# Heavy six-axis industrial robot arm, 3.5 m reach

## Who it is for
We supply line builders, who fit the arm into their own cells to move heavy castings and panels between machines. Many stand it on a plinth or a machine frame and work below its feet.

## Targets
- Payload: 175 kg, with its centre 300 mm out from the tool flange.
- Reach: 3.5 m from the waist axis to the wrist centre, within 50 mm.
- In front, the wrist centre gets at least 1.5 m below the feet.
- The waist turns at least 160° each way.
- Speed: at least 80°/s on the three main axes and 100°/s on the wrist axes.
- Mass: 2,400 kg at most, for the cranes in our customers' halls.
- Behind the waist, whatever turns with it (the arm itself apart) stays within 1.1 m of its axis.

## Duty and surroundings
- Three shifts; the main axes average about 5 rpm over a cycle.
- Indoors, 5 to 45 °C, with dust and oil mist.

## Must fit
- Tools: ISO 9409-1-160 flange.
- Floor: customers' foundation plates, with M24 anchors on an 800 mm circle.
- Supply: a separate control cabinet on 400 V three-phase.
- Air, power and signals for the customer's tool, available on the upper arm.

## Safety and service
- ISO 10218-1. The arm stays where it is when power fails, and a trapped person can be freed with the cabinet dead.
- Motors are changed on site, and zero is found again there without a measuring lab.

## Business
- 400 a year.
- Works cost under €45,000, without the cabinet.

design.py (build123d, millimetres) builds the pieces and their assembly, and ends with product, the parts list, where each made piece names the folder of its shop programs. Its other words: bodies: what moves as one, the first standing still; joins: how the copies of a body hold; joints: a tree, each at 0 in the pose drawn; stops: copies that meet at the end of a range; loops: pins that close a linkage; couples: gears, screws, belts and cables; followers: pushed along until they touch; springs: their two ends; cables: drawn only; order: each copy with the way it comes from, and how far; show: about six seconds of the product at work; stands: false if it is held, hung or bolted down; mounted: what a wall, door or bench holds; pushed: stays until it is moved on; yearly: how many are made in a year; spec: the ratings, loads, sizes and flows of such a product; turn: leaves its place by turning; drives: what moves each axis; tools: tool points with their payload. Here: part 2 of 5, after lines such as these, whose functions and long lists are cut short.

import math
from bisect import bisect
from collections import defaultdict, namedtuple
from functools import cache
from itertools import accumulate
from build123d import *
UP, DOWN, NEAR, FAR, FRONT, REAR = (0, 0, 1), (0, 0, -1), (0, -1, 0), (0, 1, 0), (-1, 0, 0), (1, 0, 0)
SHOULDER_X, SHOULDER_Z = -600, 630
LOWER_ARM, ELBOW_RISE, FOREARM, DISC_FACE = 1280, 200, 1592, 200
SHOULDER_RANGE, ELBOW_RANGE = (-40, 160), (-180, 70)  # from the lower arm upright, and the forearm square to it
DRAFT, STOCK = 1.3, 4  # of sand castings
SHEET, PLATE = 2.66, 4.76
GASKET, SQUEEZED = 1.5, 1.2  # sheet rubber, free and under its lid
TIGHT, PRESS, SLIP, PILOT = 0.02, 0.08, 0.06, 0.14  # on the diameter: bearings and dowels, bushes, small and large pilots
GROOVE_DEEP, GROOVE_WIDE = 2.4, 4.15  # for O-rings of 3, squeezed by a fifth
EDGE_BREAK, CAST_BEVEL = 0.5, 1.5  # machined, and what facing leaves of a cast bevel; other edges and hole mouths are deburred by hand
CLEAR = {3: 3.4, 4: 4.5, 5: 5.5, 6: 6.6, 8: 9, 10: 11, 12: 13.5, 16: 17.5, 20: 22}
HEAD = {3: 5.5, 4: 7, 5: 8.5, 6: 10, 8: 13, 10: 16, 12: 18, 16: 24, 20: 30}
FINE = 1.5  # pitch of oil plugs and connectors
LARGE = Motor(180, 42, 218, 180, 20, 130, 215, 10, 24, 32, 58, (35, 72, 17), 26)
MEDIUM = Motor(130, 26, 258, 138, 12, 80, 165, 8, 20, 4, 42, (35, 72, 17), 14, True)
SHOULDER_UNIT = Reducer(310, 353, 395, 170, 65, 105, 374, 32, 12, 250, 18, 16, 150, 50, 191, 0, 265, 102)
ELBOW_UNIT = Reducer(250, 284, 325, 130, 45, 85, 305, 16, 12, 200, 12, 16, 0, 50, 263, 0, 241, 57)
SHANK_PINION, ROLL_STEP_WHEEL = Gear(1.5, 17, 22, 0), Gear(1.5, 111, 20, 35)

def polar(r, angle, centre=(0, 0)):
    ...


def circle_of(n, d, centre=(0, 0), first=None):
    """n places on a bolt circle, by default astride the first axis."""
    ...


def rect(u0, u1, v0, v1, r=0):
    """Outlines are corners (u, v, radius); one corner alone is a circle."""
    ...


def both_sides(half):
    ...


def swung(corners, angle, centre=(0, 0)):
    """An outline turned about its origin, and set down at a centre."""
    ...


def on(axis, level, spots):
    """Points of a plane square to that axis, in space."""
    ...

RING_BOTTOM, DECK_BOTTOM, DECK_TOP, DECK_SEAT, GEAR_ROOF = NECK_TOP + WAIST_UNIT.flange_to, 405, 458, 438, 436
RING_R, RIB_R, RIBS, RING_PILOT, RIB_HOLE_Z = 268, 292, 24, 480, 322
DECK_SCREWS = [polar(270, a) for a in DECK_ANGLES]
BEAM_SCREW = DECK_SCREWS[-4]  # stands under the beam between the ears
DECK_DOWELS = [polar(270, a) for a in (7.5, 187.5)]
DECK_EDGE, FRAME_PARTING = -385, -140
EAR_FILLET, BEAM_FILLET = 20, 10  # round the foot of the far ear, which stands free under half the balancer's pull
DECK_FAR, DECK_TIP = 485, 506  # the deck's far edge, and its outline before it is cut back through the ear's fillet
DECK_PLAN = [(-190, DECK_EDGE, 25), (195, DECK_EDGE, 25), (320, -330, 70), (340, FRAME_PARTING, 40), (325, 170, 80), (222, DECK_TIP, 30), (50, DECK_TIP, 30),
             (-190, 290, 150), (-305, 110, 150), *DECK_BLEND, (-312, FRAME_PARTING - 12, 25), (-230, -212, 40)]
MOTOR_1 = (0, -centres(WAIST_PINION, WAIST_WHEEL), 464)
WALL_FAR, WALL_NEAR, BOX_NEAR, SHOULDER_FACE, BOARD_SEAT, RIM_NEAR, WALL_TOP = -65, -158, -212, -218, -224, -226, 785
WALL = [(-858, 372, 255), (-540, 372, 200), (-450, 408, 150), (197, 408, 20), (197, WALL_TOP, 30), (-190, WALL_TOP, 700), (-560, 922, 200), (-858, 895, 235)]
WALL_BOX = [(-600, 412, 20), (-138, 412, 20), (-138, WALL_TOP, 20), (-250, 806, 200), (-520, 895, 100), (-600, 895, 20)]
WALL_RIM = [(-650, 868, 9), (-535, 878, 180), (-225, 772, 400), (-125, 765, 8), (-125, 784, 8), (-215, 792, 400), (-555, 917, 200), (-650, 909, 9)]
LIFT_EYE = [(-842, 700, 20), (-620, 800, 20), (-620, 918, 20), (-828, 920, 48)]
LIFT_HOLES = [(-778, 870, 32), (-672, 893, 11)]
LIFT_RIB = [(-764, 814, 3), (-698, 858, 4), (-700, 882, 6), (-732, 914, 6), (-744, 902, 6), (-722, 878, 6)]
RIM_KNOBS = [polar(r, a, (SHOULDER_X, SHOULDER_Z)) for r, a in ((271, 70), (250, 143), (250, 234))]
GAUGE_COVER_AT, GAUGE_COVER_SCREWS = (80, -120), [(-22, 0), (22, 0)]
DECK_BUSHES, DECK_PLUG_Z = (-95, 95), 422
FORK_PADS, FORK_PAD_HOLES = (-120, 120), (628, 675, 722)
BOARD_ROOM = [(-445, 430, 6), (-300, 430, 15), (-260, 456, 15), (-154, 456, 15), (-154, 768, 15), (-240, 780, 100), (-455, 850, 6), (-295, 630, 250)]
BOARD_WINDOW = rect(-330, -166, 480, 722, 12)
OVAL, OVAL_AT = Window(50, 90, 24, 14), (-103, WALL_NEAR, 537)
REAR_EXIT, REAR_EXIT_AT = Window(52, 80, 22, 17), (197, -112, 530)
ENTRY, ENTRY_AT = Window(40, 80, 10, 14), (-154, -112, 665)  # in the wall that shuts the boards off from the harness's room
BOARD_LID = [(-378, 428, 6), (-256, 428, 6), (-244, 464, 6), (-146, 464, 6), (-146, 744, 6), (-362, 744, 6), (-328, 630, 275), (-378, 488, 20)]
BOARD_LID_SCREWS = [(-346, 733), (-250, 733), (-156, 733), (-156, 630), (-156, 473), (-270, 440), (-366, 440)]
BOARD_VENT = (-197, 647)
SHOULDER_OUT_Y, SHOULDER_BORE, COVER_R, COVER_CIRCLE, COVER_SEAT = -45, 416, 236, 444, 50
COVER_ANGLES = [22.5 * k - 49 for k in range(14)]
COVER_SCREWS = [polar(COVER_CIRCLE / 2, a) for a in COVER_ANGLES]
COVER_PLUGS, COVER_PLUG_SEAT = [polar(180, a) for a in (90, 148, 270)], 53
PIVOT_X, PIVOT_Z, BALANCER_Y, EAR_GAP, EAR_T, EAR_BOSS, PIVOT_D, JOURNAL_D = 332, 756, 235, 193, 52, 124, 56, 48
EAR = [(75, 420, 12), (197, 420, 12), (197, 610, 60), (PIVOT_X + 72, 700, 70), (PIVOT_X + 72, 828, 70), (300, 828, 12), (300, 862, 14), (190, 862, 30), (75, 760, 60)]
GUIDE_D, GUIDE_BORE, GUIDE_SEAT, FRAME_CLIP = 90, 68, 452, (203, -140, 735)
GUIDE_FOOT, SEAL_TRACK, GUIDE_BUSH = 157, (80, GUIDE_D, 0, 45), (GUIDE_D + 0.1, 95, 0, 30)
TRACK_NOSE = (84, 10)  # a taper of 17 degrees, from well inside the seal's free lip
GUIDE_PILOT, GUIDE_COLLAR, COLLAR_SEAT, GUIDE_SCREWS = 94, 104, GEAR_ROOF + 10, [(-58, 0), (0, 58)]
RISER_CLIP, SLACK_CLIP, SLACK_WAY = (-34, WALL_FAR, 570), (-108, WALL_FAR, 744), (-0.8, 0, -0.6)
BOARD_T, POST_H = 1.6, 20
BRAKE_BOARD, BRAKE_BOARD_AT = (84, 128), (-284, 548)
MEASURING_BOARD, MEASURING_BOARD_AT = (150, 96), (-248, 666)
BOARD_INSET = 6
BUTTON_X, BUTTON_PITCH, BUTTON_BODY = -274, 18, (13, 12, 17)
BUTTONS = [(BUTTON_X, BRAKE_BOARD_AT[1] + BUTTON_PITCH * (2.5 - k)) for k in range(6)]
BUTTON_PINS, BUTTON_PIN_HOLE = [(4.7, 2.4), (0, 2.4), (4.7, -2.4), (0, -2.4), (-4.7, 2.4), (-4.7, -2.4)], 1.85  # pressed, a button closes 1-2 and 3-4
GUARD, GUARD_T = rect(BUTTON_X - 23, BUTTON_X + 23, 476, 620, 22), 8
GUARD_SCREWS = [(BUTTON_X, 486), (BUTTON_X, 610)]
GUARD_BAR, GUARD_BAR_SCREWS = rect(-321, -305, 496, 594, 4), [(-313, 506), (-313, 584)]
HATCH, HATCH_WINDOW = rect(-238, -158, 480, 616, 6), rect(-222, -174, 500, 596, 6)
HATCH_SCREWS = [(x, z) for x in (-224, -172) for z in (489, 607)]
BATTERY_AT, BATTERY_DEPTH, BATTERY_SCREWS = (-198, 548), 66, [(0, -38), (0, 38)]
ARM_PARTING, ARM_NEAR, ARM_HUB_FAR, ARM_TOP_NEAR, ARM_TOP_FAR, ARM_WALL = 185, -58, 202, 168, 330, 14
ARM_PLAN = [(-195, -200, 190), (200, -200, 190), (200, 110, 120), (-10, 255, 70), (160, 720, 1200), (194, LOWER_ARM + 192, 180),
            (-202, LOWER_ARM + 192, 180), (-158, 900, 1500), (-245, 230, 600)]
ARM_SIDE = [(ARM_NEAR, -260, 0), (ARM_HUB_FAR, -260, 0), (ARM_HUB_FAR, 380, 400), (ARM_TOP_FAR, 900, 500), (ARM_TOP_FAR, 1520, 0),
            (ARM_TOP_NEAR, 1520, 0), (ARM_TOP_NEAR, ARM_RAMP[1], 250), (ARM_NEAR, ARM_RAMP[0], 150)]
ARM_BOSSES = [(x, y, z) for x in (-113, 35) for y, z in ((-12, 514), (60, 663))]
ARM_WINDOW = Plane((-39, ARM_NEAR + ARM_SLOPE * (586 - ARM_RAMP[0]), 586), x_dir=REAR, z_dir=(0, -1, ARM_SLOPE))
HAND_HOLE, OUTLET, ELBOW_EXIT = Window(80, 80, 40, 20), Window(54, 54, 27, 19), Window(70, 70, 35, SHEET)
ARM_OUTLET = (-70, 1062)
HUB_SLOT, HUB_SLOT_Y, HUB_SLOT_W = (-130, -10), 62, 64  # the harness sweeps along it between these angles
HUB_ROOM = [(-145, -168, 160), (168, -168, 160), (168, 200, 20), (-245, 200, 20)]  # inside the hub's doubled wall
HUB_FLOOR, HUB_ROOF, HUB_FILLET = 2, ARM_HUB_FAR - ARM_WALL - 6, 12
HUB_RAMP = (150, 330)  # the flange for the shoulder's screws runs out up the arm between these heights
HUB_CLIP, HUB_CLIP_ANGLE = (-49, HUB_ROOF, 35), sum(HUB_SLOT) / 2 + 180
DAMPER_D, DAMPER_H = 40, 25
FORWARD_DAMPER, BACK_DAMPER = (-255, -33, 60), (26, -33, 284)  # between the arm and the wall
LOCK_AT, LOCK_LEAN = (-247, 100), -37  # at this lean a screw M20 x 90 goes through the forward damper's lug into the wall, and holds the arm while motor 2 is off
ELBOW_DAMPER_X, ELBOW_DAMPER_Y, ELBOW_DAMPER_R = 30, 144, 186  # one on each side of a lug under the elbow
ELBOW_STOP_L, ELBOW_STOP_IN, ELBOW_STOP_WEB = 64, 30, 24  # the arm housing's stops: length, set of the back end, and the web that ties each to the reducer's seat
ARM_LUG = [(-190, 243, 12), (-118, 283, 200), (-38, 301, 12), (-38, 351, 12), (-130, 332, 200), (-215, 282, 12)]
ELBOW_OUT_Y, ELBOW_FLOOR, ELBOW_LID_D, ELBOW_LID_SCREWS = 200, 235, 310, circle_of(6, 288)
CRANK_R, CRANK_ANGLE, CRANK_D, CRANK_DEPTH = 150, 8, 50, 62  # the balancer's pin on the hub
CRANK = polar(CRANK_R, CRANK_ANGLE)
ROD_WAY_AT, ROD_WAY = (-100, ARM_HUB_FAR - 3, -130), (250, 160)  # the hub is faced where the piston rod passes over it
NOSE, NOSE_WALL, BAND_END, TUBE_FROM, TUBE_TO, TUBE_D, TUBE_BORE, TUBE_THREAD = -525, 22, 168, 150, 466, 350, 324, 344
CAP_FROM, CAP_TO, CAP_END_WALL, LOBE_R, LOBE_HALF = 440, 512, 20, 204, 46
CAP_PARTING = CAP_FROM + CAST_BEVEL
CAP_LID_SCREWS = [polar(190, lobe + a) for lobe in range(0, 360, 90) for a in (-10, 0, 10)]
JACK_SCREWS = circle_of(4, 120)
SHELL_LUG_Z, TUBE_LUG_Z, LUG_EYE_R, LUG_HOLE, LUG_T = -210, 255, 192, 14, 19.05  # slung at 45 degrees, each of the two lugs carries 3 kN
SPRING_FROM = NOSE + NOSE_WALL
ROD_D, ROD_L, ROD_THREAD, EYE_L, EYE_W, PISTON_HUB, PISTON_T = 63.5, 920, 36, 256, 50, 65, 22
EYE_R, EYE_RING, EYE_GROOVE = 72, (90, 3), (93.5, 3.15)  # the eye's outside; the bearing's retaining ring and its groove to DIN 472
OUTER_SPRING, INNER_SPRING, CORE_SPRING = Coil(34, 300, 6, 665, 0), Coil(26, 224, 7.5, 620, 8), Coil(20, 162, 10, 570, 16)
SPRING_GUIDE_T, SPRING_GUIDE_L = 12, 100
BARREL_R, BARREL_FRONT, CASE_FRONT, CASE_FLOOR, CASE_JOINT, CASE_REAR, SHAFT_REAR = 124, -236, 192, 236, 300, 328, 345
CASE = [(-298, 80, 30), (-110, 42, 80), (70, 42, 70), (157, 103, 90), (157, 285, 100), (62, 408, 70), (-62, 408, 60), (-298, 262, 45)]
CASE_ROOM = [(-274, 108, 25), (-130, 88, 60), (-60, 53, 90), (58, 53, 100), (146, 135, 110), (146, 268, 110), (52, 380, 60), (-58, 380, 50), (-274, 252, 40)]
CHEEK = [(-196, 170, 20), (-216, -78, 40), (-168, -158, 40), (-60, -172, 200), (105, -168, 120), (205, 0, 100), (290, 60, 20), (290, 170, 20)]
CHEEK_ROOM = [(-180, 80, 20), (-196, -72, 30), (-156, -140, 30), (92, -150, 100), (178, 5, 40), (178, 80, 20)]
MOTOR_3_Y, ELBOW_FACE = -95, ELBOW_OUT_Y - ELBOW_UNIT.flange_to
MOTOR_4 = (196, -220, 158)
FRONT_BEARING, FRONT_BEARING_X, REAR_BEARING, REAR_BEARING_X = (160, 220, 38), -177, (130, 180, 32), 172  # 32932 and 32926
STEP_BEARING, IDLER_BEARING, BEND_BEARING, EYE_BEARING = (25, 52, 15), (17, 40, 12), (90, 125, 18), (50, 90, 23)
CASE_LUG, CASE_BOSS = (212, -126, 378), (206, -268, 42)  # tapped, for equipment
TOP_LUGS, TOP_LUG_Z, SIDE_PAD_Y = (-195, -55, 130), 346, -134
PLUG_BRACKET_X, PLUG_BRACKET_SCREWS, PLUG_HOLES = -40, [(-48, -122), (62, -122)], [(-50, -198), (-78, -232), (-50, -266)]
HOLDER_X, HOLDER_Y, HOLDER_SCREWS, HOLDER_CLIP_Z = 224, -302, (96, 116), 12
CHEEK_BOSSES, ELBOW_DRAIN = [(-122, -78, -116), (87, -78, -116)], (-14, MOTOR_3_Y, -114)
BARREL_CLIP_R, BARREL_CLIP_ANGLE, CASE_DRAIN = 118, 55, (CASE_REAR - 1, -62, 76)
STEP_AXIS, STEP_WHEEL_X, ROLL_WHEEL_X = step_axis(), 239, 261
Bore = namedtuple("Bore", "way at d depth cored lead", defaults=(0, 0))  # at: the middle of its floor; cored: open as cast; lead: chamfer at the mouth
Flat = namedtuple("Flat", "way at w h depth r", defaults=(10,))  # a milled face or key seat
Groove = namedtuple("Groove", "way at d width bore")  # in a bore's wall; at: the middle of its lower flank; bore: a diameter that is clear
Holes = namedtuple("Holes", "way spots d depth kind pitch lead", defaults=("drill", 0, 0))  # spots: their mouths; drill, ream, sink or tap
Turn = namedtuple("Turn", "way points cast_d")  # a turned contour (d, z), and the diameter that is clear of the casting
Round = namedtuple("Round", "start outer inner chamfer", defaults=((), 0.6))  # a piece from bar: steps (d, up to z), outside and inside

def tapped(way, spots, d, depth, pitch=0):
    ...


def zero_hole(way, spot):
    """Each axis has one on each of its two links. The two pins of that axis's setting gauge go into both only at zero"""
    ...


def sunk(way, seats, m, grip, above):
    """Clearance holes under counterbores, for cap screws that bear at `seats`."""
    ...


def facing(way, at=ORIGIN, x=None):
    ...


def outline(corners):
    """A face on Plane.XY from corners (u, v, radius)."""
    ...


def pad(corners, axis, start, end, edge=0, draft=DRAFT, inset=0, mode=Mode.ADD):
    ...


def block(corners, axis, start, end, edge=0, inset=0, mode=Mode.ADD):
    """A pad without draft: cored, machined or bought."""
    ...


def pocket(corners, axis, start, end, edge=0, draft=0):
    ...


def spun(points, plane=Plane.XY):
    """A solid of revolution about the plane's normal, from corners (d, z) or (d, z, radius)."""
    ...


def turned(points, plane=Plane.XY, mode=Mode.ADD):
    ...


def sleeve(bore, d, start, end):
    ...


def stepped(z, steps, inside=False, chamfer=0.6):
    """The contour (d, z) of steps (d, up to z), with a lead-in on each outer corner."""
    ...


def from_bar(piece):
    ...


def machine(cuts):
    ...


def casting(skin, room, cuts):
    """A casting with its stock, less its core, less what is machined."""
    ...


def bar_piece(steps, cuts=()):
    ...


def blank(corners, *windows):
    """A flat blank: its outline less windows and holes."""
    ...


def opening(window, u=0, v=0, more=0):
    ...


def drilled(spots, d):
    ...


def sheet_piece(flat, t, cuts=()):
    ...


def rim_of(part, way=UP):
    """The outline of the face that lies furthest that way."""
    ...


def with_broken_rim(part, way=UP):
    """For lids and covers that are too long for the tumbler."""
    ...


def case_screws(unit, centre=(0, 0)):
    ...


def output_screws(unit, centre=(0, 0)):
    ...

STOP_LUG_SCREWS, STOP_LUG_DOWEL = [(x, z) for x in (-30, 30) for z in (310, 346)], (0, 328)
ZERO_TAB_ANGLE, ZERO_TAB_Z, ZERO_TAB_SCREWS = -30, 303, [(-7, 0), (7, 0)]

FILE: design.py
def zero_tab_flat():
    """Hangs from a rib of the ring; its notch stands over the pointer at zero."""
    return blank([(-14, 8, 3), (-14, -46, 3), (17, -46, 0), (20, -41, 0.5), (23, -46, 0), (32, -46, 3), (32, -20, 3), (14, -12, 3), (14, 8, 3)], *drilled(ZERO_TAB_SCREWS, CLEAR[5]))


def make_zero_tab():
    return sheet_piece(zero_tab_flat(), SHEET)


# Its nose meets the stop pin just past half a turn. The pin bends at 69 kN and is renewed; that puts 36 kN on each of two M16 screws
STOP_LUG_W, STOP_LUG_H, STOP_LUG_ENDS, STOP_LUG_NOSE, STOP_LUG_GRIP = 94, 114, (268, 364), 32, 36
STOP_LUG_CUTS = [Flat(DOWN, (0, sum(STOP_LUG_ENDS) / 2, 0), STOP_LUG_W + 10, 106, STOCK + 1), Holes(DOWN, on("z", 0, [STOP_LUG_DOWEL]), 20 + TIGHT, 22, "ream"),
                 *sunk(UP, on("z", STOP_LUG_GRIP, STOP_LUG_SCREWS), 16, STOP_LUG_GRIP, 2)]


@cache
def stop_lug_skin():
    with BuildPart() as skin:
        pad(rect(-STOP_LUG_W / 2, STOP_LUG_W / 2, *STOP_LUG_ENDS, 10), "z", -STOCK, STOP_LUG_GRIP + 2, 2)
        pad(rect(-STOP_LUG_NOSE / 2, STOP_LUG_NOSE / 2, STOP_LUG_ENDS[0] + 4, STOP_LUG_ENDS[1] - 4, 5), "z", STOP_LUG_GRIP, STOP_LUG_H, 2)
    return skin.part


def make_stop_lug():
    return casting(stop_lug_skin(), None, STOP_LUG_CUTS)


# A hardened, ground ring on its foot runs in the base's bush and lip seal. It is pushed in by hand once the frame is bolted down,
# and the reducer's bore centres it within 1 long before the ring's taper meets the lip
CABLE_GUIDE = Round(GUIDE_FOOT, [(SEAL_TRACK[0] + PRESS, GUIDE_FOOT + SEAL_TRACK[3]), (GUIDE_PILOT - PILOT, COLLAR_SEAT), (GUIDE_COLLAR, GUIDE_SEAT), (80, 472)], [(GUIDE_BORE, 472)], 1.5)
GUIDE_GROOVES = [(d + 1, d - 2 * GROOVE_DEEP, z, z + GROOVE_WIDE) for d, z in ((GUIDE_PILOT, GEAR_ROOF + 2), (SEAL_TRACK[0], GUIDE_FOOT + 34))]  # for two O-rings


def track_contour(stock=0):
    _, d, _, length = SEAL_TRACK
    return [(TRACK_NOSE[0] + stock, 0), (d + stock, TRACK_NOSE[1]), (d + stock, length)]


def make_seal_track():
    bore, _, _, length = SEAL_TRACK
    with BuildPart() as piece:
        turned(track_contour() + stepped(0, [(bore, length)], True, 0.5)[::-1])
    return piece.part


def make_cable_guide():
    with BuildPart() as piece:
        from_bar(CABLE_GUIDE)
        for top, root, start, end in GUIDE_GROOVES:
            turned(sleeve(root, top, start, end), mode=Mode.SUBTRACT)
    return piece.part


# ================================================================ frame
SHOULDER_STOPS = [rect(BACK_DAMPER[0] + DAMPER_H, 96, BACK_DAMPER[2] - 22, BACK_DAMPER[2] + 20, 6),
                  rect(FORWARD_DAMPER[0] - 22, FORWARD_DAMPER[0] + 22, -10, FORWARD_DAMPER[2] - DAMPER_H, 6)]  # they meet the lower arm's two dampers


@cache
def frame_skin():
    shoulder = (SHOULDER_X, SHOULDER_Z)
    with BuildPart() as skin:
        block(DECK_PLAN, "z", DECK_TOP + 20, DECK_BOTTOM - STOCK, 3)
        block([(-420, 380, 0), (520, 380, 0), (520, DECK_TOP - 15, 0), (FRAME_PARTING - 2, DECK_TOP, 200), (-420, DECK_TOP - 14, 0)], "x", -400, 400, mode=Mode.INTERSECT)
        fillet(skin.edges(Select.NEW), 7)
        pad(WALL, "y", FRAME_PARTING, WALL_FAR, 14)
        pad(WALL, "y", FRAME_PARTING, WALL_NEAR, 14)
        pad(WALL_BOX, "y", FRAME_PARTING, BOX_NEAR, 6)
        pad([(*shoulder, 254)], "y", FRAME_PARTING, SHOULDER_FACE - STOCK, 13)
        pad(WALL_RIM, "y", FRAME_PARTING, RIM_NEAR, 6)
        turned([(2 * COVER_R + 6, -FRAME_PARTING), (514, -FRAME_PARTING), (510, -RIM_NEAR - 1, 5), (2 * COVER_R + 10, -RIM_NEAR - 1, 5)], facing(NEAR, (SHOULDER_X, 0, SHOULDER_Z), DOWN))  # rim round the cover
        for knob in RIM_KNOBS:
            pad([(*knob, 10)], "y", FRAME_PARTING, RIM_NEAR - 4, 3)
        pad(BOARD_LID, "y", BOX_NEAR + 8, BOARD_SEAT - 3, inset=-3)
        for stop, end in zip(SHOULDER_STOPS, SHOULDER_RANGE):
            pad(swung(stop, end, shoulder), "y", WALL_FAR - 5, -10, 3, inset=-0.7)
        pad(LIFT_EYE, "y", FRAME_PARTING, -190, 8)
        pad(LIFT_EYE, "y", FRAME_PARTING, -128, 8)
        pad(LIFT_RIB, "y", -185, -216, 2)
        pad(rect(-91, 91, 420, MOTOR_1[2] + 9, 8), "y", FRAME_PARTING, MOTOR_1[1] - 96, 4)  # seat of motor 1
        pocket(rect(-58, 58, 450, MOTOR_1[2] + 20, 4), "y", MOTOR_1[1] - 98, MOTOR_1[1] - 80, draft=3)  # a lever goes in here to lift the motor
        block(rect(185, 298, -110, 30, 14), "z", DECK_SEAT, 478, 8)  # block at the deck's rear
        for x in FORK_PADS:
            pad(rect(x - 19, x + 19, 604, 746, 18), "y", FRAME_PARTING, -178, 3)  # for the fork-lift pockets
        pad(rect(-62, 62, 700, 714, 6), "y", FRAME_PARTING, -163, 3)
        pad(rect(160, 192, 566, 594, 8), "y", FRAME_PARTING, -172, 3)
        block([(*FRAME_CLIP[1:], 13)], "x", 190, FRAME_CLIP[0] + 2)
        block(rect(80, 192, 440, 770, 20), "y", -90, 0)  # web from the wall to the near ear
        for side in (1, -1):
            middle = BALANCER_Y + side * (EAR_GAP + EAR_T / 2)
            for way in (1, -1):
                block(EAR, "y", middle, middle + way * (EAR_T / 2 - 4), 8)
            turned([(0, 0), (EAR_BOSS, 0), (EAR_BOSS, EAR_T / 2 - CAST_BEVEL), (EAR_BOSS - 2 * (STOCK + CAST_BEVEL), EAR_T / 2 + STOCK), (0, EAR_T / 2 + STOCK)],
                   facing((0, side, 0), (PIVOT_X, middle, PIVOT_Z)))
        deck = skin.faces().sort_by_distance((0, BALANCER_Y, DECK_TOP))[0]
        fillet(deck.inner_wires().sort_by(Axis.Y)[-1].edges(), EAR_FILLET)
        block(rect(98, 174, 430, 482, 12), "y", 0, 450)  # beam that keeps the far ear from twisting the deck
        fillet([e for e in skin.edges(Select.NEW) if e.center().Y > BALANCER_Y], BEAM_FILLET)
        pocket(rect(0, 260, 380, 480), "y", DECK_FAR, DECK_FAR + 30)  # the frame lies on this edge and the far ear's boss to be milled
        fillet(rim_of(skin.part, FAR).edges(), 2)
    return skin.part


@cache
def frame_room():
    with BuildPart() as room:
        seat = -SHOULDER_OUT_Y + SHOULDER_UNIT.flange_from + STOCK
        turned([(0, 50), (SHOULDER_UNIT.case_d - 2 * STOCK, 50), (SHOULDER_UNIT.case_d - 2 * STOCK, seat), (460, seat, 10), (460, 176, 10), (422, 186), (422, 196),
                (SHOULDER_BORE - 2 * STOCK, 200), (SHOULDER_BORE - 2 * STOCK, 240), (0, 240)], facing(NEAR, (SHOULDER_X, 0, SHOULDER_Z)))
        block(BOARD_ROOM, "y", -194, WALL_FAR - 15, 5)
        block(rect(98, 174, 478, 752, 20), "y", -100, -10, 8)
        block([(0, 0, RING_PILOT / 2 - 2)], "z", DECK_BOTTOM - 15, GEAR_ROOF)  # oil room of the waist gears
        block([(*MOTOR_1[:2], 41)], "z", DECK_BOTTOM - 15, GEAR_ROOF)
        block(rect(ENTRY_AT[0] + ENTRY.wall, 180, 474, 766, 12), "y", WALL_NEAR + OVAL.wall, WALL_FAR - 14, 4)
        block(opening(ENTRY, *ENTRY_AT[1:]), "x", ENTRY_AT[0] - 10, ENTRY_AT[0] + ENTRY.wall + 10)
        block(BOARD_WINDOW, "y", BOARD_SEAT - 18, -180)
        block(opening(OVAL, *OVAL_AT[::2]), "y", -175, -130)
        block(rect(-45, 65, 595, 710, 30), "y", -100, -50)  # the harness comes in from the waist
        block(opening(REAR_EXIT, *REAR_EXIT_AT[1:]), "x", 160, 210)  # and leaves for the lower arm
        for hole in LIFT_HOLES:
            block([hole], "y", -200, -120)
    return room.part


EAR_FACES = [((0, side, 0), BALANCER_Y + side * (EAR_GAP + EAR_T)) for side in (-1, 1)]
WALL_TOP_WAY = (0, *polar(1, 90 - DRAFT))
GAUGE_SEAT = facing(WALL_TOP_WAY, (*GAUGE_COVER_AT, WALL_TOP - (GAUGE_COVER_AT[1] - FRAME_PARTING) * math.tan(math.radians(DRAFT))))
FRAME_CUTS = [
    Bore(DOWN, (0, 0, DECK_BOTTOM), 636, STOCK + 1, RING_PILOT - 4),
    Bore(DOWN, (0, 0, DECK_TOP + 2), GUIDE_PILOT - 8, DECK_TOP + 2 - GEAR_ROOF),
    Bore(DOWN, (262, -290, DECK_TOP), 56, DECK_TOP - DECK_BOTTOM + STOCK),  # lifting hole
    Holes(DOWN, on("z", DECK_BOTTOM, DECK_DOWELS), 10 + TIGHT, 14, "ream"),
    Flat(UP, (0, MOTOR_1[1] - 10, MOTOR_1[2]), 184, 202, 10),
    Bore(UP, (*MOTOR_1[:2], GEAR_ROOF - 1), LARGE.spigot, MOTOR_1[2] - GEAR_ROOF + 1, 0, 1),
    tapped(UP, on("z", MOTOR_1[2], circle_of(4, LARGE.circle, MOTOR_1)), 10, 18),
    *[Bore(UP, (*p, GUIDE_SEAT), 28, DECK_TOP - GUIDE_SEAT) for p in GUIDE_SCREWS],
    Bore(UP, (0, 0, COLLAR_SEAT), GUIDE_COLLAR + 1, DECK_TOP - COLLAR_SEAT, GUIDE_PILOT - 8),
    Bore(UP, (0, 0, GEAR_ROOF - 1), GUIDE_PILOT, COLLAR_SEAT - GEAR_ROOF + 1, GUIDE_PILOT - 8, 1),
    tapped(UP, on("z", GUIDE_SEAT, GUIDE_SCREWS), 6, 10),
    Bore(UP, (*BEAM_SCREW, DECK_TOP), HEAD[16] + 2, 25),
    *sunk(UP, on("z", DECK_SEAT, DECK_SCREWS), 16, DECK_SEAT - DECK_BOTTOM, DECK_TOP - DECK_SEAT),
    Bore(NEAR, (SHOULDER_X, SHOULDER_FACE, SHOULDER_Z), 2 * COVER_R + 4, STOCK + 1, SHOULDER_BORE - 2 * STOCK),
    Bore(NEAR, (SHOULDER_X, SHOULDER_FACE + 22, SHOULDER_Z), SHOULDER_BORE, 22, SHOULDER_BORE - 2 * STOCK, 1),
    Bore(NEAR, (SHOULDER_X, SHOULDER_OUT_Y - SHOULDER_UNIT.flange_from, SHOULDER_Z), SHOULDER_UNIT.flange_d + 2, STOCK + 1, SHOULDER_UNIT.case_d - 2 * STOCK),
    Bore(NEAR, (SHOULDER_X, WALL_FAR + 1, SHOULDER_Z), SHOULDER_UNIT.case_d, 46, SHOULDER_UNIT.case_d - 2 * STOCK, 1),
    tapped(NEAR, on("y", SHOULDER_OUT_Y - SHOULDER_UNIT.flange_from, case_screws(SHOULDER_UNIT, (SHOULDER_X, SHOULDER_Z))), 12, 23),
    tapped(NEAR, [(SHOULDER_X + x, SHOULDER_FACE, SHOULDER_Z + z) for x, z in COVER_SCREWS], 10, 22),
    Flat(NEAR, (-262, BOARD_SEAT, 606), 250, 290, 3.2),
    Flat(NEAR, (-312, BOARD_SEAT, 452), 150, 62, 3.2),  # the seat of the lid's gasket goes on down beside the deck
    tapped(NEAR, on("y", BOARD_SEAT, BOARD_LID_SCREWS), 6, 12),
    tapped(FAR, [RISER_CLIP, SLACK_CLIP], 6, 16),
    tapped(WALL_TOP_WAY, [tuple(GAUGE_SEAT.from_local_coords(p)) for p in GAUGE_COVER_SCREWS], 6, 12),
    zero_hole(FAR, (SHOULDER_X - 230, WALL_FAR, SHOULDER_Z)),
    tapped(FAR, on("y", WALL_FAR, swung([(*LOCK_AT, 0)], LOCK_LEAN, (SHOULDER_X, SHOULDER_Z))), 20, 35),  # for the lower arm's lock screw
    tapped(NEAR, [(x, -178, z) for x in FORK_PADS for z in FORK_PAD_HOLES], 16, 20),
    tapped(NEAR, [(176, -172, 580)], 8, 14),
    tapped(NEAR, [(x, DECK_EDGE, DECK_PLUG_Z) for x in DECK_BUSHES], 20, 25),
    tapped(NEAR, [(x, DECK_EDGE, DECK_PLUG_Z - 3) for x in (-30, 30)], 6, 12),
    tapped(NEAR, [(0, DECK_EDGE, DECK_PLUG_Z)], 16, 14, FINE),
    Holes(NEAR, [(0, DECK_EDGE, DECK_PLUG_Z)], 13, 86),  # oil way to the waist gears
    Flat(NEAR, (FRAME_CLIP[0] + 11, FRAME_CLIP[1] + 14, FRAME_CLIP[2]), 22, 50, 28),
    tapped(REAR, [FRAME_CLIP], 6, 12),
    *[cut for way, y in EAR_FACES for cut in (Bore(way, (PIVOT_X, y, PIVOT_Z), 130, STOCK + 1),
                                              Bore(way, (PIVOT_X, y - way[1] * (EAR_T + 1), PIVOT_Z), PIVOT_D, EAR_T + 1, 0, 1))],
]


def make_frame():
    return casting(frame_skin(), frame_room(), FRAME_CUTS)


def gauge_cover_flat():
    """Guards the seat of the calibration tool on top of the wall."""
    return blank(rect(-32, 32, -16, 16, 4), *drilled(GAUGE_COVER_SCREWS, CLEAR[6]))


def make_gauge_cover():
    return sheet_piece(gauge_cover_flat(), SHEET)


@cache
def shoulder_cover_skin():
    with BuildPart() as skin:
        turned([(LARGE.spigot - 2 * STOCK, 22), (240, 22, 10), (276, 30, 10), (330, 30, 30), (388, 10, 10), (392, -18), (SHOULDER_BORE + 7, -18), (SHOULDER_BORE + 8, -STOCK), (2 * COVER_R, -STOCK),
                (2 * COVER_R - 3, 30, 5), (408, 33), (380, 50, 50), (272, 60, 4), (268, 64, 2), (250, 64), (246, COVER_SEAT + STOCK), (LARGE.spigot - 2 * STOCK, COVER_SEAT + STOCK)])
        for spot in COVER_PLUGS:
            pad([(*spot, 22)], "z", 32, COVER_PLUG_SEAT + 3, 2, 5)
        for angle in COVER_ANGLES:
            pocket(swung(both_sides([(207, 14, 6), (245, 24, 3)]), angle), "z", 40, 18, draft=4)  # a notch for each screw head
    return skin.part


COVER_GROOVE = (SHOULDER_BORE - 2 * GROOVE_DEEP, -5 - GROOVE_WIDE, -5)
SHOULDER_COVER_CUTS = [
    Bore(DOWN, (0, 0, -14), 430, STOCK + 1, 384),
    Turn(DOWN, stepped(-14, [(SHOULDER_BORE - PILOT, 0), (2 * COVER_R + 2, 1)], chamfer=1)[:3], 2 * COVER_R + 2),
    Bore(UP, (0, 0, COVER_SEAT), 250, 15, LARGE.spigot - 2 * STOCK),
    Bore(UP, (0, 0, 20), LARGE.spigot, COVER_SEAT - 20, LARGE.spigot - 2 * STOCK, 1),
    tapped(UP, on("z", COVER_SEAT, circle_of(4, LARGE.circle)), 10, 18),
    *sunk(UP, on("z", 16, COVER_SCREWS), 10, 16, 3),
    Holes(UP, on("z", COVER_PLUG_SEAT + 4, COVER_PLUGS), 28, 4, "sink"),
    tapped(UP, on("z", COVER_PLUG_SEAT, COVER_PLUGS), 16, 38, FINE),
]


def make_shoulder_cover():
    with BuildPart() as piece:
        add(shoulder_cover_skin())
        machine(SHOULDER_COVER_CUTS)
        turned(sleeve(COVER_GROOVE[0], SHOULDER_BORE, *COVER_GROOVE[1:]), mode=Mode.SUBTRACT)
    return piece.part


def board_holes(size, at=(0, 0)):
    return [(at[0] + sx * (size[0] / 2 - BOARD_INSET), at[1] + sy * (size[1] / 2 - BOARD_INSET)) for sx in (-1, 1) for sy in (-1, 1)]


BOARD_POSTS = board_holes(BRAKE_BOARD, BRAKE_BOARD_AT) + board_holes(MEASURING_BOARD, MEASURING_BOARD_AT)
BOARD_LID_CUTS = [tapped(UP, on("z", PLATE, GUARD_SCREWS + GUARD_BAR_SCREWS + HATCH_SCREWS), 4, 8), tapped(UP, on("z", PLATE, [BOARD_VENT]), 16, 9, FINE),
                  Holes(UP, on("z", PLATE, BOARD_POSTS), CLEAR[3], PLATE + 1)]


def board_lid_flat():
    return blank(BOARD_LID, HATCH_WINDOW, *drilled(BOARD_LID_SCREWS, CLEAR[6]), *drilled(BUTTONS, 13))


def make_board_lid():
    return with_broken_rim(sheet_piece(board_lid_flat(), PLATE, BOARD_LID_CUTS))


def lid_gasket_flat():
    return blank(BOARD_LID, BOARD_WINDOW, *drilled(BOARD_LID_SCREWS, CLEAR[6]))


def make_lid_gasket():
    return sheet_piece(lid_gasket_flat(), GASKET)


def hatch_gasket_flat():
    return blank(HATCH, HATCH_WINDOW, *drilled(HATCH_SCREWS, CLEAR[4]))


def make_hatch_gasket():
    return sheet_piece(hatch_gasket_flat(), GASKET)


def button_membrane_flat():
    """Seals the six button holes under the guard; the buttons are pressed through it."""
    return blank(GUARD, *drilled(GUARD_SCREWS, CLEAR[4]))


def make_button_membrane():
    return sheet_piece(button_membrane_flat(), GASKET)


def battery_hatch_flat():
    return blank(HATCH, *drilled(HATCH_SCREWS + [(BATTERY_AT[0] + u, BATTERY_AT[1] + v) for u, v in BATTERY_SCREWS], CLEAR[4]))


def make_battery_hatch():
    return sheet_piece(battery_hatch_flat(), SHEET)


def button_guard_flat():
    return blank(GUARD, rect(BUTTON_X - 9, BUTTON_X + 9, BUTTONS[-1][1] - 9, BUTTONS[0][1] + 9, 8))


BUTTON_GUARD_CUTS = [Holes(UP, on("z", GUARD_T, GUARD_SCREWS), CLEAR[4], GUARD_T + 1)]


def make_button_guard():
    return sheet_piece(button_guard_flat(), GUARD_T, BUTTON_GUARD_CUTS)


GUARD_BAR_CUTS = [Holes(UP, on("z", GUARD_T, GUARD_BAR_SCREWS), CLEAR[4], GUARD_T + 1)]


def make_guard_bar():
    return sheet_piece(outline(GUARD_BAR), GUARD_T, GUARD_BAR_CUTS)


def board(size, *holes):
    return sheet_piece(blank(rect(-size[0] / 2, size[0] / 2, -size[1] / 2, size[1] / 2), *drilled(board_holes(size), 3.2), *holes), BOARD_T)


def make_brake_board():
    pins = [(x + u - BRAKE_BOARD_AT[0], z + v - BRAKE_BOARD_AT[1]) for x, z in BUTTONS for u, v in BUTTON_PINS]
    return board(BRAKE_BOARD, *drilled(pins, BUTTON_PIN_HOLE))


def make_measuring_board():
    return board(MEASURING_BOARD)


# ================================================================ lower arm
LUG_RECESS, LUG_RIBS = [(-176, 240, 4), (-52, 285, 4), (-52, 336, 8), (-126, 320, 150), (-198, 277, 8)], (103, 108, 113)
ELBOW_DAMPER_Z = LOWER_ARM - ELBOW_DAMPER_R
ELBOW_DAMPERS = [((side, 0, 0), (side * ELBOW_DAMPER_X, ELBOW_DAMPER_Y, ELBOW_DAMPER_Z)) for side in (1, -1)]


@cache
def lower_arm_skin():
    with BuildPart() as skin:
        pad(ARM_PLAN, "y", ARM_PARTING, ARM_NEAR - 10)
        pad(ARM_PLAN, "y", ARM_PARTING, ARM_TOP_FAR + 10)
        block(ARM_SIDE, "x", -300, 300, mode=Mode.INTERSECT)
        fillet(skin.edges(Select.NEW), 15)
        pocket([(-230, 1520, 20), (-230, 1170, 20), (-135, 1130, 30), (-125, 1005, 55), (20, 1005, 90), (130, 1120, 60), (230, 1170, 20), (230, 1520, 20)],
               "y", ARM_TOP_NEAR - 2, ARM_PARTING - 4, 6, 15)  # the arm housing turns in this recess
        pocket([(0, 0, SHOULDER_UNIT.out_d / 2 - STOCK)], "y", ARM_NEAR - 1, SHOULDER_OUT_Y - STOCK, draft=5)
        pad(ARM_LUG, "y", ARM_NEAR + 12, -112, 7, 2)
        pocket(LUG_RECESS, "y", -113, -105, draft=10)
        for angle in LUG_RIBS:
            pad(swung(rect(311, 338, -2.5, 2.5, 1.5), angle), "y", -104, -109, draft=8)
        x, y, z = FORWARD_DAMPER
        pad([(x + 55, z - 3, 4), (x - 24, z - 3, 4), (x - 24, z + 50, 20), (x + 35, z + 110, 4)], "y", y + 24, y - 23, 2)
        x, y, z = BACK_DAMPER
        pad(rect(x - 30, x + 3, z - 24, z + 24, 4), "y", y + 24, y - 23, 2)
        pad(rect(-ELBOW_DAMPER_X - 4, ELBOW_DAMPER_X + 4, ELBOW_DAMPER_Z - 21, ELBOW_DAMPER_Z + 21, 6), "y", ARM_PARTING, ELBOW_DAMPER_Y - 19, 2)
        for x, y, z in ARM_BOSSES:
            pad([(x, z, 19)], "y", y + 26, y - 2, 0, 5)
        (x0, y, z), (x1, _, _) = ARM_BOSSES[1::2]
        pad(rect(x0, x1, z - 14, z + 14, 5), "y", y + 26, y + 3, 2, 5)
        pad([(*CRANK, 42)], "y", ARM_HUB_FAR - 5, ARM_HUB_FAR + 6, 0, 10)
        pad([(0, LOWER_ARM, ELBOW_LID_D / 2 + 3)], "y", ARM_TOP_FAR - 5, ARM_TOP_FAR + 6, 0, 10)
    return skin.part

def hub_lining():
    """The flange for the shoulder's screws runs out into a doubled wall, which takes the balancer's pull round the harness's slot"""
    start, end = HUB_RAMP
    with BuildPart() as lining:
        block([*ARM_SIDE[:2], (ARM_HUB_FAR, start, 0), (HUB_FLOOR, start, 0), (ARM_NEAR, end, 0)], "x", -300, 300)
        for face in (HUB_FLOOR, HUB_ROOF):
            pocket(HUB_ROOM, "y", HUB_SLOT_Y, face, HUB_FILLET)
    return lining.part


@cache
def lower_arm_room():
    with BuildPart() as room:
        pad(ARM_PLAN, "y", ARM_PARTING, ARM_NEAR, inset=ARM_WALL)
        pad(ARM_PLAN, "y", ARM_PARTING, ARM_TOP_FAR, inset=ARM_WALL)
        block(ARM_SIDE, "x", -300, 300, inset=ARM_WALL + 6, mode=Mode.INTERSECT)
        add(hub_lining(), mode=Mode.SUBTRACT)
        pocket([(0, LOWER_ARM, 160)], "y", ARM_TOP_NEAR, ELBOW_FLOOR + STOCK, 10)
        pocket(rect(-145, 150, 985, 1250, 50), "y", ARM_TOP_NEAR, 200, 6)
        pocket(rect(-250, 250, 1130, 1500), "y", ARM_TOP_NEAR, 198)
        pocket([(*CRANK, 46)], "y", ARM_HUB_FAR, 104, 34)  # boss for the balancer's pin
        block([(*CRANK, CRANK_D / 2 - STOCK)], "y", ARM_HUB_FAR + 12, ARM_HUB_FAR + 6 - CRANK_DEPTH, 3)
        block([(0, 0, 90)], "y", ARM_NEAR - 10, 20)
        block([(0, LOWER_ARM, 70)], "y", ARM_TOP_NEAR, 260)
        block([(0, LOWER_ARM, 134)], "y", 260, ARM_TOP_FAR + 20)
        block([(*ARM_OUTLET, OUTLET.r)], "y", ARM_TOP_NEAR, 230)
        turned(sleeve(0, HAND_HOLE.w, -40, 5), ARM_WINDOW)
        slot = [(*polar(r, HUB_SLOT[0] + k * (HUB_SLOT[1] - HUB_SLOT[0]) / 4), 0) for r, ks in ((228, range(5)), (150, (4, 0))) for k in ks]
        block(slot, "y", HUB_SLOT_Y - HUB_SLOT_W / 2, HUB_SLOT_Y + HUB_SLOT_W / 2)
        for way in on("y", 0, [polar(1, a) for a in HUB_SLOT]):
            turned(sleeve(0, HUB_SLOT_W + 8, 150, 220), facing(way, (0, HUB_SLOT_Y, 0), FAR))
    return room.part


CRANK_FACE, ELBOW_LID_Y = ARM_HUB_FAR + 2, ARM_TOP_FAR + 2
LOWER_ARM_CUTS = [
    Bore(NEAR, (0, SHOULDER_OUT_Y, 0), SHOULDER_UNIT.out_d, SHOULDER_OUT_Y - ARM_NEAR, 180, 1),
    Bore(NEAR, (0, ELBOW_OUT_Y - 8, LOWER_ARM), ELBOW_UNIT.case_d + 8, 12, 140),
    Bore(NEAR, (0, ELBOW_OUT_Y, LOWER_ARM), ELBOW_UNIT.out_d, 8, 140, 1),
    *[Bore(NEAR, p, 38, 3) for p in ARM_BOSSES],
    tapped(NEAR, on("y", SHOULDER_OUT_Y, output_screws(SHOULDER_UNIT)), 16, 33),
    tapped(NEAR, ARM_BOSSES, 12, 16),
    Bore(FAR, (0, ELBOW_LID_Y, LOWER_ARM), ELBOW_LID_D + 10, STOCK + 1, 268),
    Bore(FAR, (0, ELBOW_FLOOR, LOWER_ARM), 232, STOCK + 1, 140),
    Bore(FAR, (CRANK[0], CRANK_FACE, CRANK[1]), 88, STOCK + 1),
    Flat(FAR, ROD_WAY_AT, *ROD_WAY, STOCK + 1),
    Bore(FAR, (CRANK[0], CRANK_FACE - CRANK_DEPTH, CRANK[1]), CRANK_D, CRANK_DEPTH, 0, 1),
    tapped(FAR, on("y", CRANK_FACE - CRANK_DEPTH, [CRANK]), 16, 26),
    Holes(FAR, on("y", ELBOW_FLOOR, output_screws(ELBOW_UNIT, (0, LOWER_ARM))), CLEAR[16], 37),
    tapped(FAR, [(x, ELBOW_LID_Y, LOWER_ARM + z) for x, z in ELBOW_LID_SCREWS], 6, 12),
    Flat(NEAR, tuple(Vector(BACK_DAMPER) + (11, 26, 0)), 22, 68, 52),
    tapped(REAR, [BACK_DAMPER], 8, 16),
    Flat(NEAR, tuple(Vector(FORWARD_DAMPER) + (0, 26, -11)), 64, 22, 52),
    tapped(DOWN, [FORWARD_DAMPER], 8, 16),
    *[cut for way, p in ELBOW_DAMPERS for cut in (Flat(NEAR, tuple(Vector(p) + (11 * way[0], 24, 0)), 22, 66, 45), tapped(way, [p], 8, 16))],
    Holes(FAR, [(HUB_CLIP[0], ARM_HUB_FAR, HUB_CLIP[2])], 12, 8, "sink"),
    tapped(FAR, [(HUB_CLIP[0], ARM_HUB_FAR - 8, HUB_CLIP[2])], 6, 14),
    tapped(NEAR, [(-180, -105, 272)], 8, 14),
    Holes(FAR, [(LOCK_AT[0], FORWARD_DAMPER[1] + 24, LOCK_AT[1])], CLEAR[20], 48),  # for the lock screw
    zero_hole(FRONT, (-215, -30, 0)),
    zero_hole(REAR, (185, 215, LOWER_ARM)),
]


def make_lower_arm():
    return casting(lower_arm_skin(), lower_arm_room(), LOWER_ARM_CUTS)


def elbow_lid_flat():
    return blank([(0, 0, ELBOW_LID_D / 2)], [(0, 0, ELBOW_EXIT.r)], *drilled(ELBOW_LID_SCREWS, CLEAR[6]))


def make_elbow_lid():
    return with_broken_rim(sheet_piece(elbow_lid_flat(), SHEET))


# ================================================================ balancer
def lifting_lug(z, foot):
    return [(-foot, z - 33, 4), (-foot, z + 33, 4), (-LUG_EYE_R - 16, z + 18, 12), (-LUG_EYE_R - 16, z - 18, 12)]


def spring_steps(seat):
    """The spigots (d, up to z) that centre a pack which ends at this seat."""
    return [(coil.outer - 2 * coil.wire - 2, seat - coil.step) for coil in (CORE_SPRING, INNER_SPRING, OUTER_SPRING)]


@cache
def balancer_shell_skin():
    with BuildPart() as skin:
        turned([(0, NOSE - STOCK), (130, NOSE - STOCK), (140, NOSE + 2), (336, NOSE + 2, 16), (358, -270, 500), (358, 88, 10), (394, 102, 8), (394, BAND_END + STOCK), (0, BAND_END + STOCK)])
        for side in (1, -1):
            pad([(0, 0, 62)], "y", side * 140, side * (EAR_GAP - 3 + STOCK), 0, 5)  # pivot bosses
            pad(rect(-34, 34, 40, 104, 6), "y", side * 165, side * 186, 3, 10)  # rib from there to the band
            pad(rect(-LOBE_HALF, LOBE_HALF, 96, BAND_END - 3, 8), "y", side * 170, side * 200, 3, 3)
            pad([(0, 132, 22)], "y", side * 180, side * LOBE_R, 2, 5)
            for top in (1, -1):
                pad(rect(top * 170, top * LOBE_R, 96, BAND_END - 3, 6), "y", 0, side * LOBE_HALF, 3)
            pad(lifting_lug(SHELL_LUG_Z, TUBE_D / 2 - 5), "y", 0, side * 12, 3)
    return skin.part


@cache
def balancer_shell_room():
    core, inner = SPRING_FROM + CORE_SPRING.step, SPRING_FROM + INNER_SPRING.step
    with BuildPart() as room:
        turned([(0, NOSE - 20), (68, NOSE - 20), (68, NOSE + 60), (108, NOSE + 60), (113, core, 3), (164, core, 3), (167, inner), (226, inner, 1), (229, SPRING_FROM),
                (308, SPRING_FROM, 3), (334, -270, 400), (334, BAND_END + 20), (0, BAND_END + 20)])  # the boss and two steps each centre a spring
        for side in (1, -1):
            pocket([(0, 0, 55)], "y", side * 180, side * (OUTER_SPRING.outer / 2 + 7), 4)
    return room.part


# The pins' heads seat on the ears' machined faces, and their shoulders hold the bushes' flanges with 0.4 of end play; the ears' cast faces stand 4 clear.
PIVOT_BUSH = Round(-24, [(60 + PRESS, 0), (84, 2.8)], [(JOURNAL_D + PRESS, 2.8)])  # pressing closes it by 0.07, which leaves 0.07 on the journal
PIVOT_PIN = Round(-EAR_T - 25, [(JOURNAL_D - SLIP, -EAR_T), (PIVOT_D + PRESS, 0), (PIVOT_D + 8, 4)], chamfer=1)
GREASE_WAY_Z = -EAR_T - 14
GREASE_GROOVE = (JOURNAL_D + 1, JOURNAL_D - 2, GREASE_WAY_Z - 2.5, GREASE_WAY_Z + 2.5)
PIVOT_PIN_CUTS = [tapped(UP, [(0, 0, 4)], 12, 22, FINE), Holes(UP, [(0, 0, -20)], 6, -GREASE_WAY_Z - 17),
                  Holes(REAR, [(GREASE_GROOVE[1] / 2, 0, GREASE_WAY_Z)], 4, GREASE_GROOVE[1] / 2)]  # the nipple's thread also takes the puller
ROD_BUSH = Round(-5, [(96, 0), (76 + PRESS, 58)], [(ROD_D + 2 * PRESS, 58)], 1)  # the rod wipes the springs' grease into it
BALANCER_SHELL_CUTS = [
    Bore(UP, (0, 0, BAND_END), 398, STOCK + 1, 332),
    Bore(UP, (0, 0, TUBE_FROM - 8), TUBE_THREAD, BAND_END - TUBE_FROM + 8, 332, 1),
    Bore(DOWN, (0, 0, NOSE), 144, STOCK + 1, 66),
    Bore(DOWN, (0, 0, NOSE + 61), 76, 61, 66, 1),
    *[cut for side in (1, -1) for cut in (Bore((0, side, 0), (0, side * (EAR_GAP - 3), 0), 124, STOCK + 1),
                                          Bore((0, side, 0), (0, side * (EAR_GAP - 29), 0), 60, 26, 0, 1))],
    Holes(NEAR, [(-LUG_EYE_R, -12, SHELL_LUG_Z)], LUG_HOLE, 26),
]


def make_balancer_shell():
    return casting(balancer_shell_skin(), balancer_shell_room(), BALANCER_SHELL_CUTS)


BALANCER_TUBE = Round(TUBE_FROM, [(TUBE_THREAD, BAND_END), (TUBE_D, CAP_FROM), (TUBE_THREAD, TUBE_TO)], [(TUBE_BORE, TUBE_TO)], 1)
TUBE_LUG = [(x, z, r * (x < -LUG_EYE_R)) for x, z, r in lifting_lug(TUBE_LUG_Z, TUBE_D / 2)]  # welded all round with a fillet of 4, which 3 kN load with 15 MPa
TUBE_LUG_CUTS = [Holes(UP, [(-LUG_EYE_R, TUBE_LUG_Z, LUG_T)], LUG_HOLE, LUG_T + 1)]


def make_balancer_tube():
    return bar_piece(BALANCER_TUBE)


def make_tube_lug():
    return sheet_piece(outline(TUBE_LUG), LUG_T, TUBE_LUG_CUTS)


def lobed(less=0):
    """The cap's outline: round, with four lobes for the lid's screws."""
    quarter = [(LOBE_R - less, less - LOBE_HALF, 8), (LOBE_R - less, LOBE_HALF - less, 8), (*polar(191 - less, 17), 8), (*polar(215 - less, 45), 175)]
    return [corner for angle in range(0, 360, 90) for corner in swung(quarter, angle)]


@cache
def balancer_cap_skin():
    with BuildPart() as skin:
        pad(lobed(), "z", CAP_PARTING, CAP_TO + STOCK)
        chamfer(skin.faces().sort_by(Axis.Z)[-1].edges(), STOCK + CAST_BEVEL)
        pad(lobed(), "z", CAP_PARTING, CAP_FROM - STOCK, draft=45)
    return skin.part


def balancer_cap_room():
    floor = CAP_TO - CAP_END_WALL
    return spun([(0, CAP_FROM - 25), (332, CAP_FROM - 25), (334, CAP_FROM - STOCK), (330, floor, 8), (82, floor), (78, CAP_TO + 25), (0, CAP_TO + 25)])


BALANCER_CAP_CUTS = [
    Bore(DOWN, (0, 0, CAP_FROM), 2 * LOBE_R + 14, STOCK + 1, 330),
    Bore(DOWN, (0, 0, TUBE_TO + 8), TUBE_THREAD, TUBE_TO + 8 - CAP_FROM, 330, 1),
    Bore(UP, (0, 0, CAP_TO), 2 * LOBE_R + 14, STOCK + 1, 78),
    tapped(UP, on("z", CAP_TO, CAP_LID_SCREWS), 10, 23),
    tapped(UP, on("z", CAP_TO, JACK_SCREWS), 12, CAP_END_WALL + 4),
]


def make_balancer_cap():
    return casting(balancer_cap_skin(), balancer_cap_room(), BALANCER_CAP_CUTS)


def balancer_lid_flat():
    """Closes the hole for the tool that unloads the rod; the small hole lets the air out."""
    return blank(lobed(3), *drilled(CAP_LID_SCREWS, CLEAR[10]), [(0, 0, 3)])


def make_balancer_lid():
    return with_broken_rim(sheet_piece(balancer_lid_flat(), PLATE))


def make_pivot_bush():
    return bar_piece(PIVOT_BUSH)


def make_pivot_pin():
    with BuildPart() as piece:
        from_bar(PIVOT_PIN)
        top, root, start, end = GREASE_GROOVE
        turned(sleeve(root, top, start, end), mode=Mode.SUBTRACT)
        machine(PIVOT_PIN_CUTS)
    return piece.part


def make_rod_bush():
    return bar_piece(ROD_BUSH)


PISTON_ROD = Round(-50, [(ROD_THREAD, 0), (ROD_D, ROD_L)], chamfer=1.5)  # a full stroke swings the thread's stress by 20 MPa either way
PISTON_ROD_CUTS = [tapped(UP, [(0, 0, ROD_L)], 20, 38)]
PISTON = Round(-10, [(84, 36), *spring_steps(PISTON_HUB), (TUBE_BORE - 0.2, PISTON_HUB + PISTON_T)], [(ROD_D + SLIP, 0), (CLEAR[20], 46), (40, PISTON_HUB + PISTON_T)], 1)
PISTON_CUTS = [Holes(UP, on("z", PISTON_HUB + PISTON_T, circle_of(4, 101)), 12, 55)]  # vents
GUIDE_FRONT = [(84, -36), *spring_steps(-SPRING_GUIDE_T / 2)]
GUIDE_REAR = [(d, -start) for (d, _), (_, start) in zip(GUIDE_FRONT, [(0, -SPRING_GUIDE_L / 2), *GUIDE_FRONT])][::-1]
SPRING_GUIDE = Round(-SPRING_GUIDE_L / 2, [*GUIDE_FRONT, (OUTER_SPRING.outer + 2, SPRING_GUIDE_T / 2), *GUIDE_REAR], [(ROD_D + 0.1, SPRING_GUIDE_L / 2)], 1)  # runs in the springs' grease


def make_piston_rod():
    return bar_piece(PISTON_ROD, PISTON_ROD_CUTS)


def make_piston():
    return bar_piece(PISTON, PISTON_CUTS)


def make_spring_guide():
    return bar_piece(SPRING_GUIDE)


@cache
def rod_eye_skin():
    with BuildPart() as skin:
        for side in (1, -1):
            pad([(0, 0, EYE_R)], "z", 0, side * (EYE_W / 2 + 3), 2)
            # Off the robot, the springs draw the wide end against the rod bush.
            pad(both_sides([(20, 67, 6), (100, 31, 120), (EYE_L - 60, 31, 30), (EYE_L - 14, 46, 20), (EYE_L + STOCK, 46, 6)]), "z", 0, side * (EYE_W / 2 - 2), 5)
            pad(rect(EYE_L - 72, EYE_L + STOCK - 1, -28, 28, 10), "z", 0, side * (EYE_W / 2 + 3), 4)  # boss round the rod's thread
    return skin.part


ROD_LOCK, EYE_NIPPLE = EYE_L - 24, (-EYE_R, 0, 0)
ROD_EYE_CUTS = [
    tapped(UP, [(ROD_LOCK, 0, EYE_W / 2 + 3)], 8, 13),
    tapped(FRONT, [EYE_NIPPLE], 12, 9, FINE),
    Holes(FRONT, [EYE_NIPPLE], 4, EYE_R - EYE_BEARING[1] / 2 + 2),  # to the groove in the bearing's outer ring
    Bore(DOWN, (0, 0, -EYE_W / 2), 2 * EYE_R + 4, STOCK),
    Bore(UP, (0, 0, EYE_W / 2), 2 * EYE_R + 4, STOCK),
    Bore(UP, (0, 0, -EYE_W / 2 - 0.5), 80, EYE_W + 0.5),
    Bore(UP, (0, 0, -EYE_BEARING[2] / 2), EYE_BEARING[1] - TIGHT, (EYE_W + EYE_BEARING[2]) / 2, 80, 1),
    Groove(UP, (0, 0, EYE_BEARING[2] / 2), *EYE_GROOVE, EYE_BEARING[1] - 1),
    Flat(REAR, (EYE_L, 0, 0), 106, 62, STOCK + 1),
    Holes(REAR, [(EYE_L, 0, 0)], ROD_THREAD + 2, 5, "sink"),
    tapped(REAR, [(EYE_L - 5, 0, 0)], ROD_THREAD, 50, FINE),
]


def make_rod_eye():
    return casting(rod_eye_skin(), None, ROD_EYE_CUTS)


CRANK_GAP = BALANCER_Y - EYE_BEARING[2] / 2 - CRANK_FACE
CRANK_SPACER = Round(0, [(60, CRANK_GAP)], [(CRANK_D + 0.1, CRANK_GAP)])
CRANK_PIN = Round(2 - CRANK_DEPTH, [(CRANK_D - TIGHT, CRANK_GAP + EYE_BEARING[2]), (60, 56)], [(CLEAR[16], 56)], 1)


def make_crank_spacer():
    return bar_piece(CRANK_SPACER)


def make_crank_pin():
    return bar_piece(CRANK_PIN)


# ================================================================ arm housing
BARREL = facing(REAR, (0, 0, ELBOW_RISE), DOWN)
BARREL_CLIP = (BARREL_FRONT, *polar(BARREL_CLIP_R, BARREL_CLIP_ANGLE, (0, ELBOW_RISE)))


def elbow_stop(side, angle, web=0):
    """The lug that one of the lower arm's two dampers meets at this end of the range"""
    face, r = side * (ELBOW_DAMPER_X + DAMPER_H), ELBOW_DAMPER_R
    back = face + side * ELBOW_STOP_L
    return swung([(face, 20 + web - r, 4), (face, -20 - r, 4), (back, ELBOW_STOP_IN - 20 - r, 8), (back, ELBOW_STOP_IN + 20 + web - r, 8)], -angle)


@cache
def arm_housing_skin():
    with BuildPart() as skin:
        block(CASE, "x", CASE_JOINT + STOCK, CASE_FRONT, 12)
        turned([(0, BARREL_FRONT - STOCK), (2 * BARREL_R + 4, BARREL_FRONT - STOCK), (2 * BARREL_R + 4, -165, 20), (2 * BARREL_R - 8, -145, 20),
                (2 * BARREL_R - 8, CASE_FRONT + 10), (0, CASE_FRONT + 10)], BARREL)
        fillet(skin.edges(Select.NEW), 18)
        pad(CHEEK, "y", 0, -42, 16)
        pad(CHEEK, "y", 0, 84, 16)
        pad([(0, 0, 167)], "y", 0, ELBOW_FACE + STOCK)
        pad(rect(-104, 104, -100, 104, 28), "y", 0, MOTOR_3_Y - STOCK, 4, 3)
        pad([(-200, -30, 12), (-200, -78, 25), (-162, -144, 25), (-118, -150, 12), (-118, -30, 12)], "y", 0, -66, 8, 2)
        pad(rect(-192, -174, -66, 130, 8), "y", 0, -80, 5)  # rib up to the barrel
        for x, y, z in CHEEK_BOSSES:
            pad([(x, z, 19)], "y", 0, y, 2, 3)
        pad([(*ELBOW_DRAIN[::2], 20)], "y", 0, MOTOR_3_Y - STOCK, 0, 3)
        for side, angle in zip((1, -1), ELBOW_RANGE):
            pad(elbow_stop(side, angle), "y", 0, ELBOW_DAMPER_Y + 19, 2, inset=-2.9)
            pad(elbow_stop(side, angle, ELBOW_STOP_WEB), "y", 0, ELBOW_FACE - 2, inset=-2.9)
        for x, z in PLUG_BRACKET_SCREWS:
            pad([(PLUG_BRACKET_X + x, z, 20)], "y", 0, MOTOR_3_Y - STOCK, 0, 3)
        pad(rect(-168, -48, 128, 284, 14), "y", 0, SIDE_PAD_Y - 3, 4, 2)
        for x, half, top in [(x, 19, TOP_LUG_Z) for x in TOP_LUGS] + [(30, 13, TOP_LUG_Z - 16)]:
            for side in (1, -1):
                pad(rect(x - half, x + half, 280, top, 7), "y", 0, side * 52, 4)  # lugs for equipment
        block(rect(HOLDER_X - 15, HOLDER_X + 15, 84, 130, 6), "y", -270, HOLDER_Y - 2)
        block([(262, -20, 20)], "z", 390, 416)
        x, y, z = CASE_LUG
        block(rect(x, x + 44, y - 12, y + 12, 5), "z", z - 28, z + 11, 4)
        x, y, z = CASE_BOSS
        block(rect(x - 12, x + 12, y, y + 26, 4), "z", z + 43, z - 12, 3)
    return skin.part


@cache
def arm_housing_room():
    with BuildPart() as room:
        turned([(0, -260), (FRONT_BEARING[1] - 2 * STOCK, -260), (FRONT_BEARING[1] - 2 * STOCK, FRONT_BEARING_X - STOCK), (202, FRONT_BEARING_X - STOCK), (206, 140, 15), (164, 156),
                (164, REAR_BEARING_X + STOCK), (REAR_BEARING[1] - 2 * STOCK, REAR_BEARING_X + STOCK), (REAR_BEARING[1] - 2 * STOCK, 250), (0, 250)], BARREL)
        pocket([(0, 0, 170)], "y", 130, 52)  # wall between the two oil rooms
        turned(sleeve(0, 152, -170, 170), BARREL)
        block(CASE_ROOM, "x", CASE_JOINT + 20, CASE_FLOOR, 4)
        block([(*STEP_AXIS, ROLL_STEP_WHEEL.module * ROLL_STEP_WHEEL.teeth / 2 + 6)], "x", CASE_JOINT + 20, CASE_FLOOR, 3)
        block(CHEEK_ROOM, "y", 66, -26, 10)
        block([(0, 0, ELBOW_UNIT.case_d / 2 - STOCK)], "y", 64, ELBOW_FACE + 20)
        block([(0, 0, LARGE.spigot / 2 - STOCK)], "y", 0, MOTOR_3_Y - 20)
        block([(0, 0, 78)], "y", 0, MOTOR_3_Y + 18, 6)
        block([(*MOTOR_4[1:], MEDIUM.spigot / 2 - STOCK)], "x", 180, 250)
    return room.part


HOUSING_PLUGS = [(UP, (262, -20, 414)), (NEAR, (140, -40, -40)), (NEAR, ELBOW_DRAIN)]  # fill of axis 4; fill and drain of the elbow
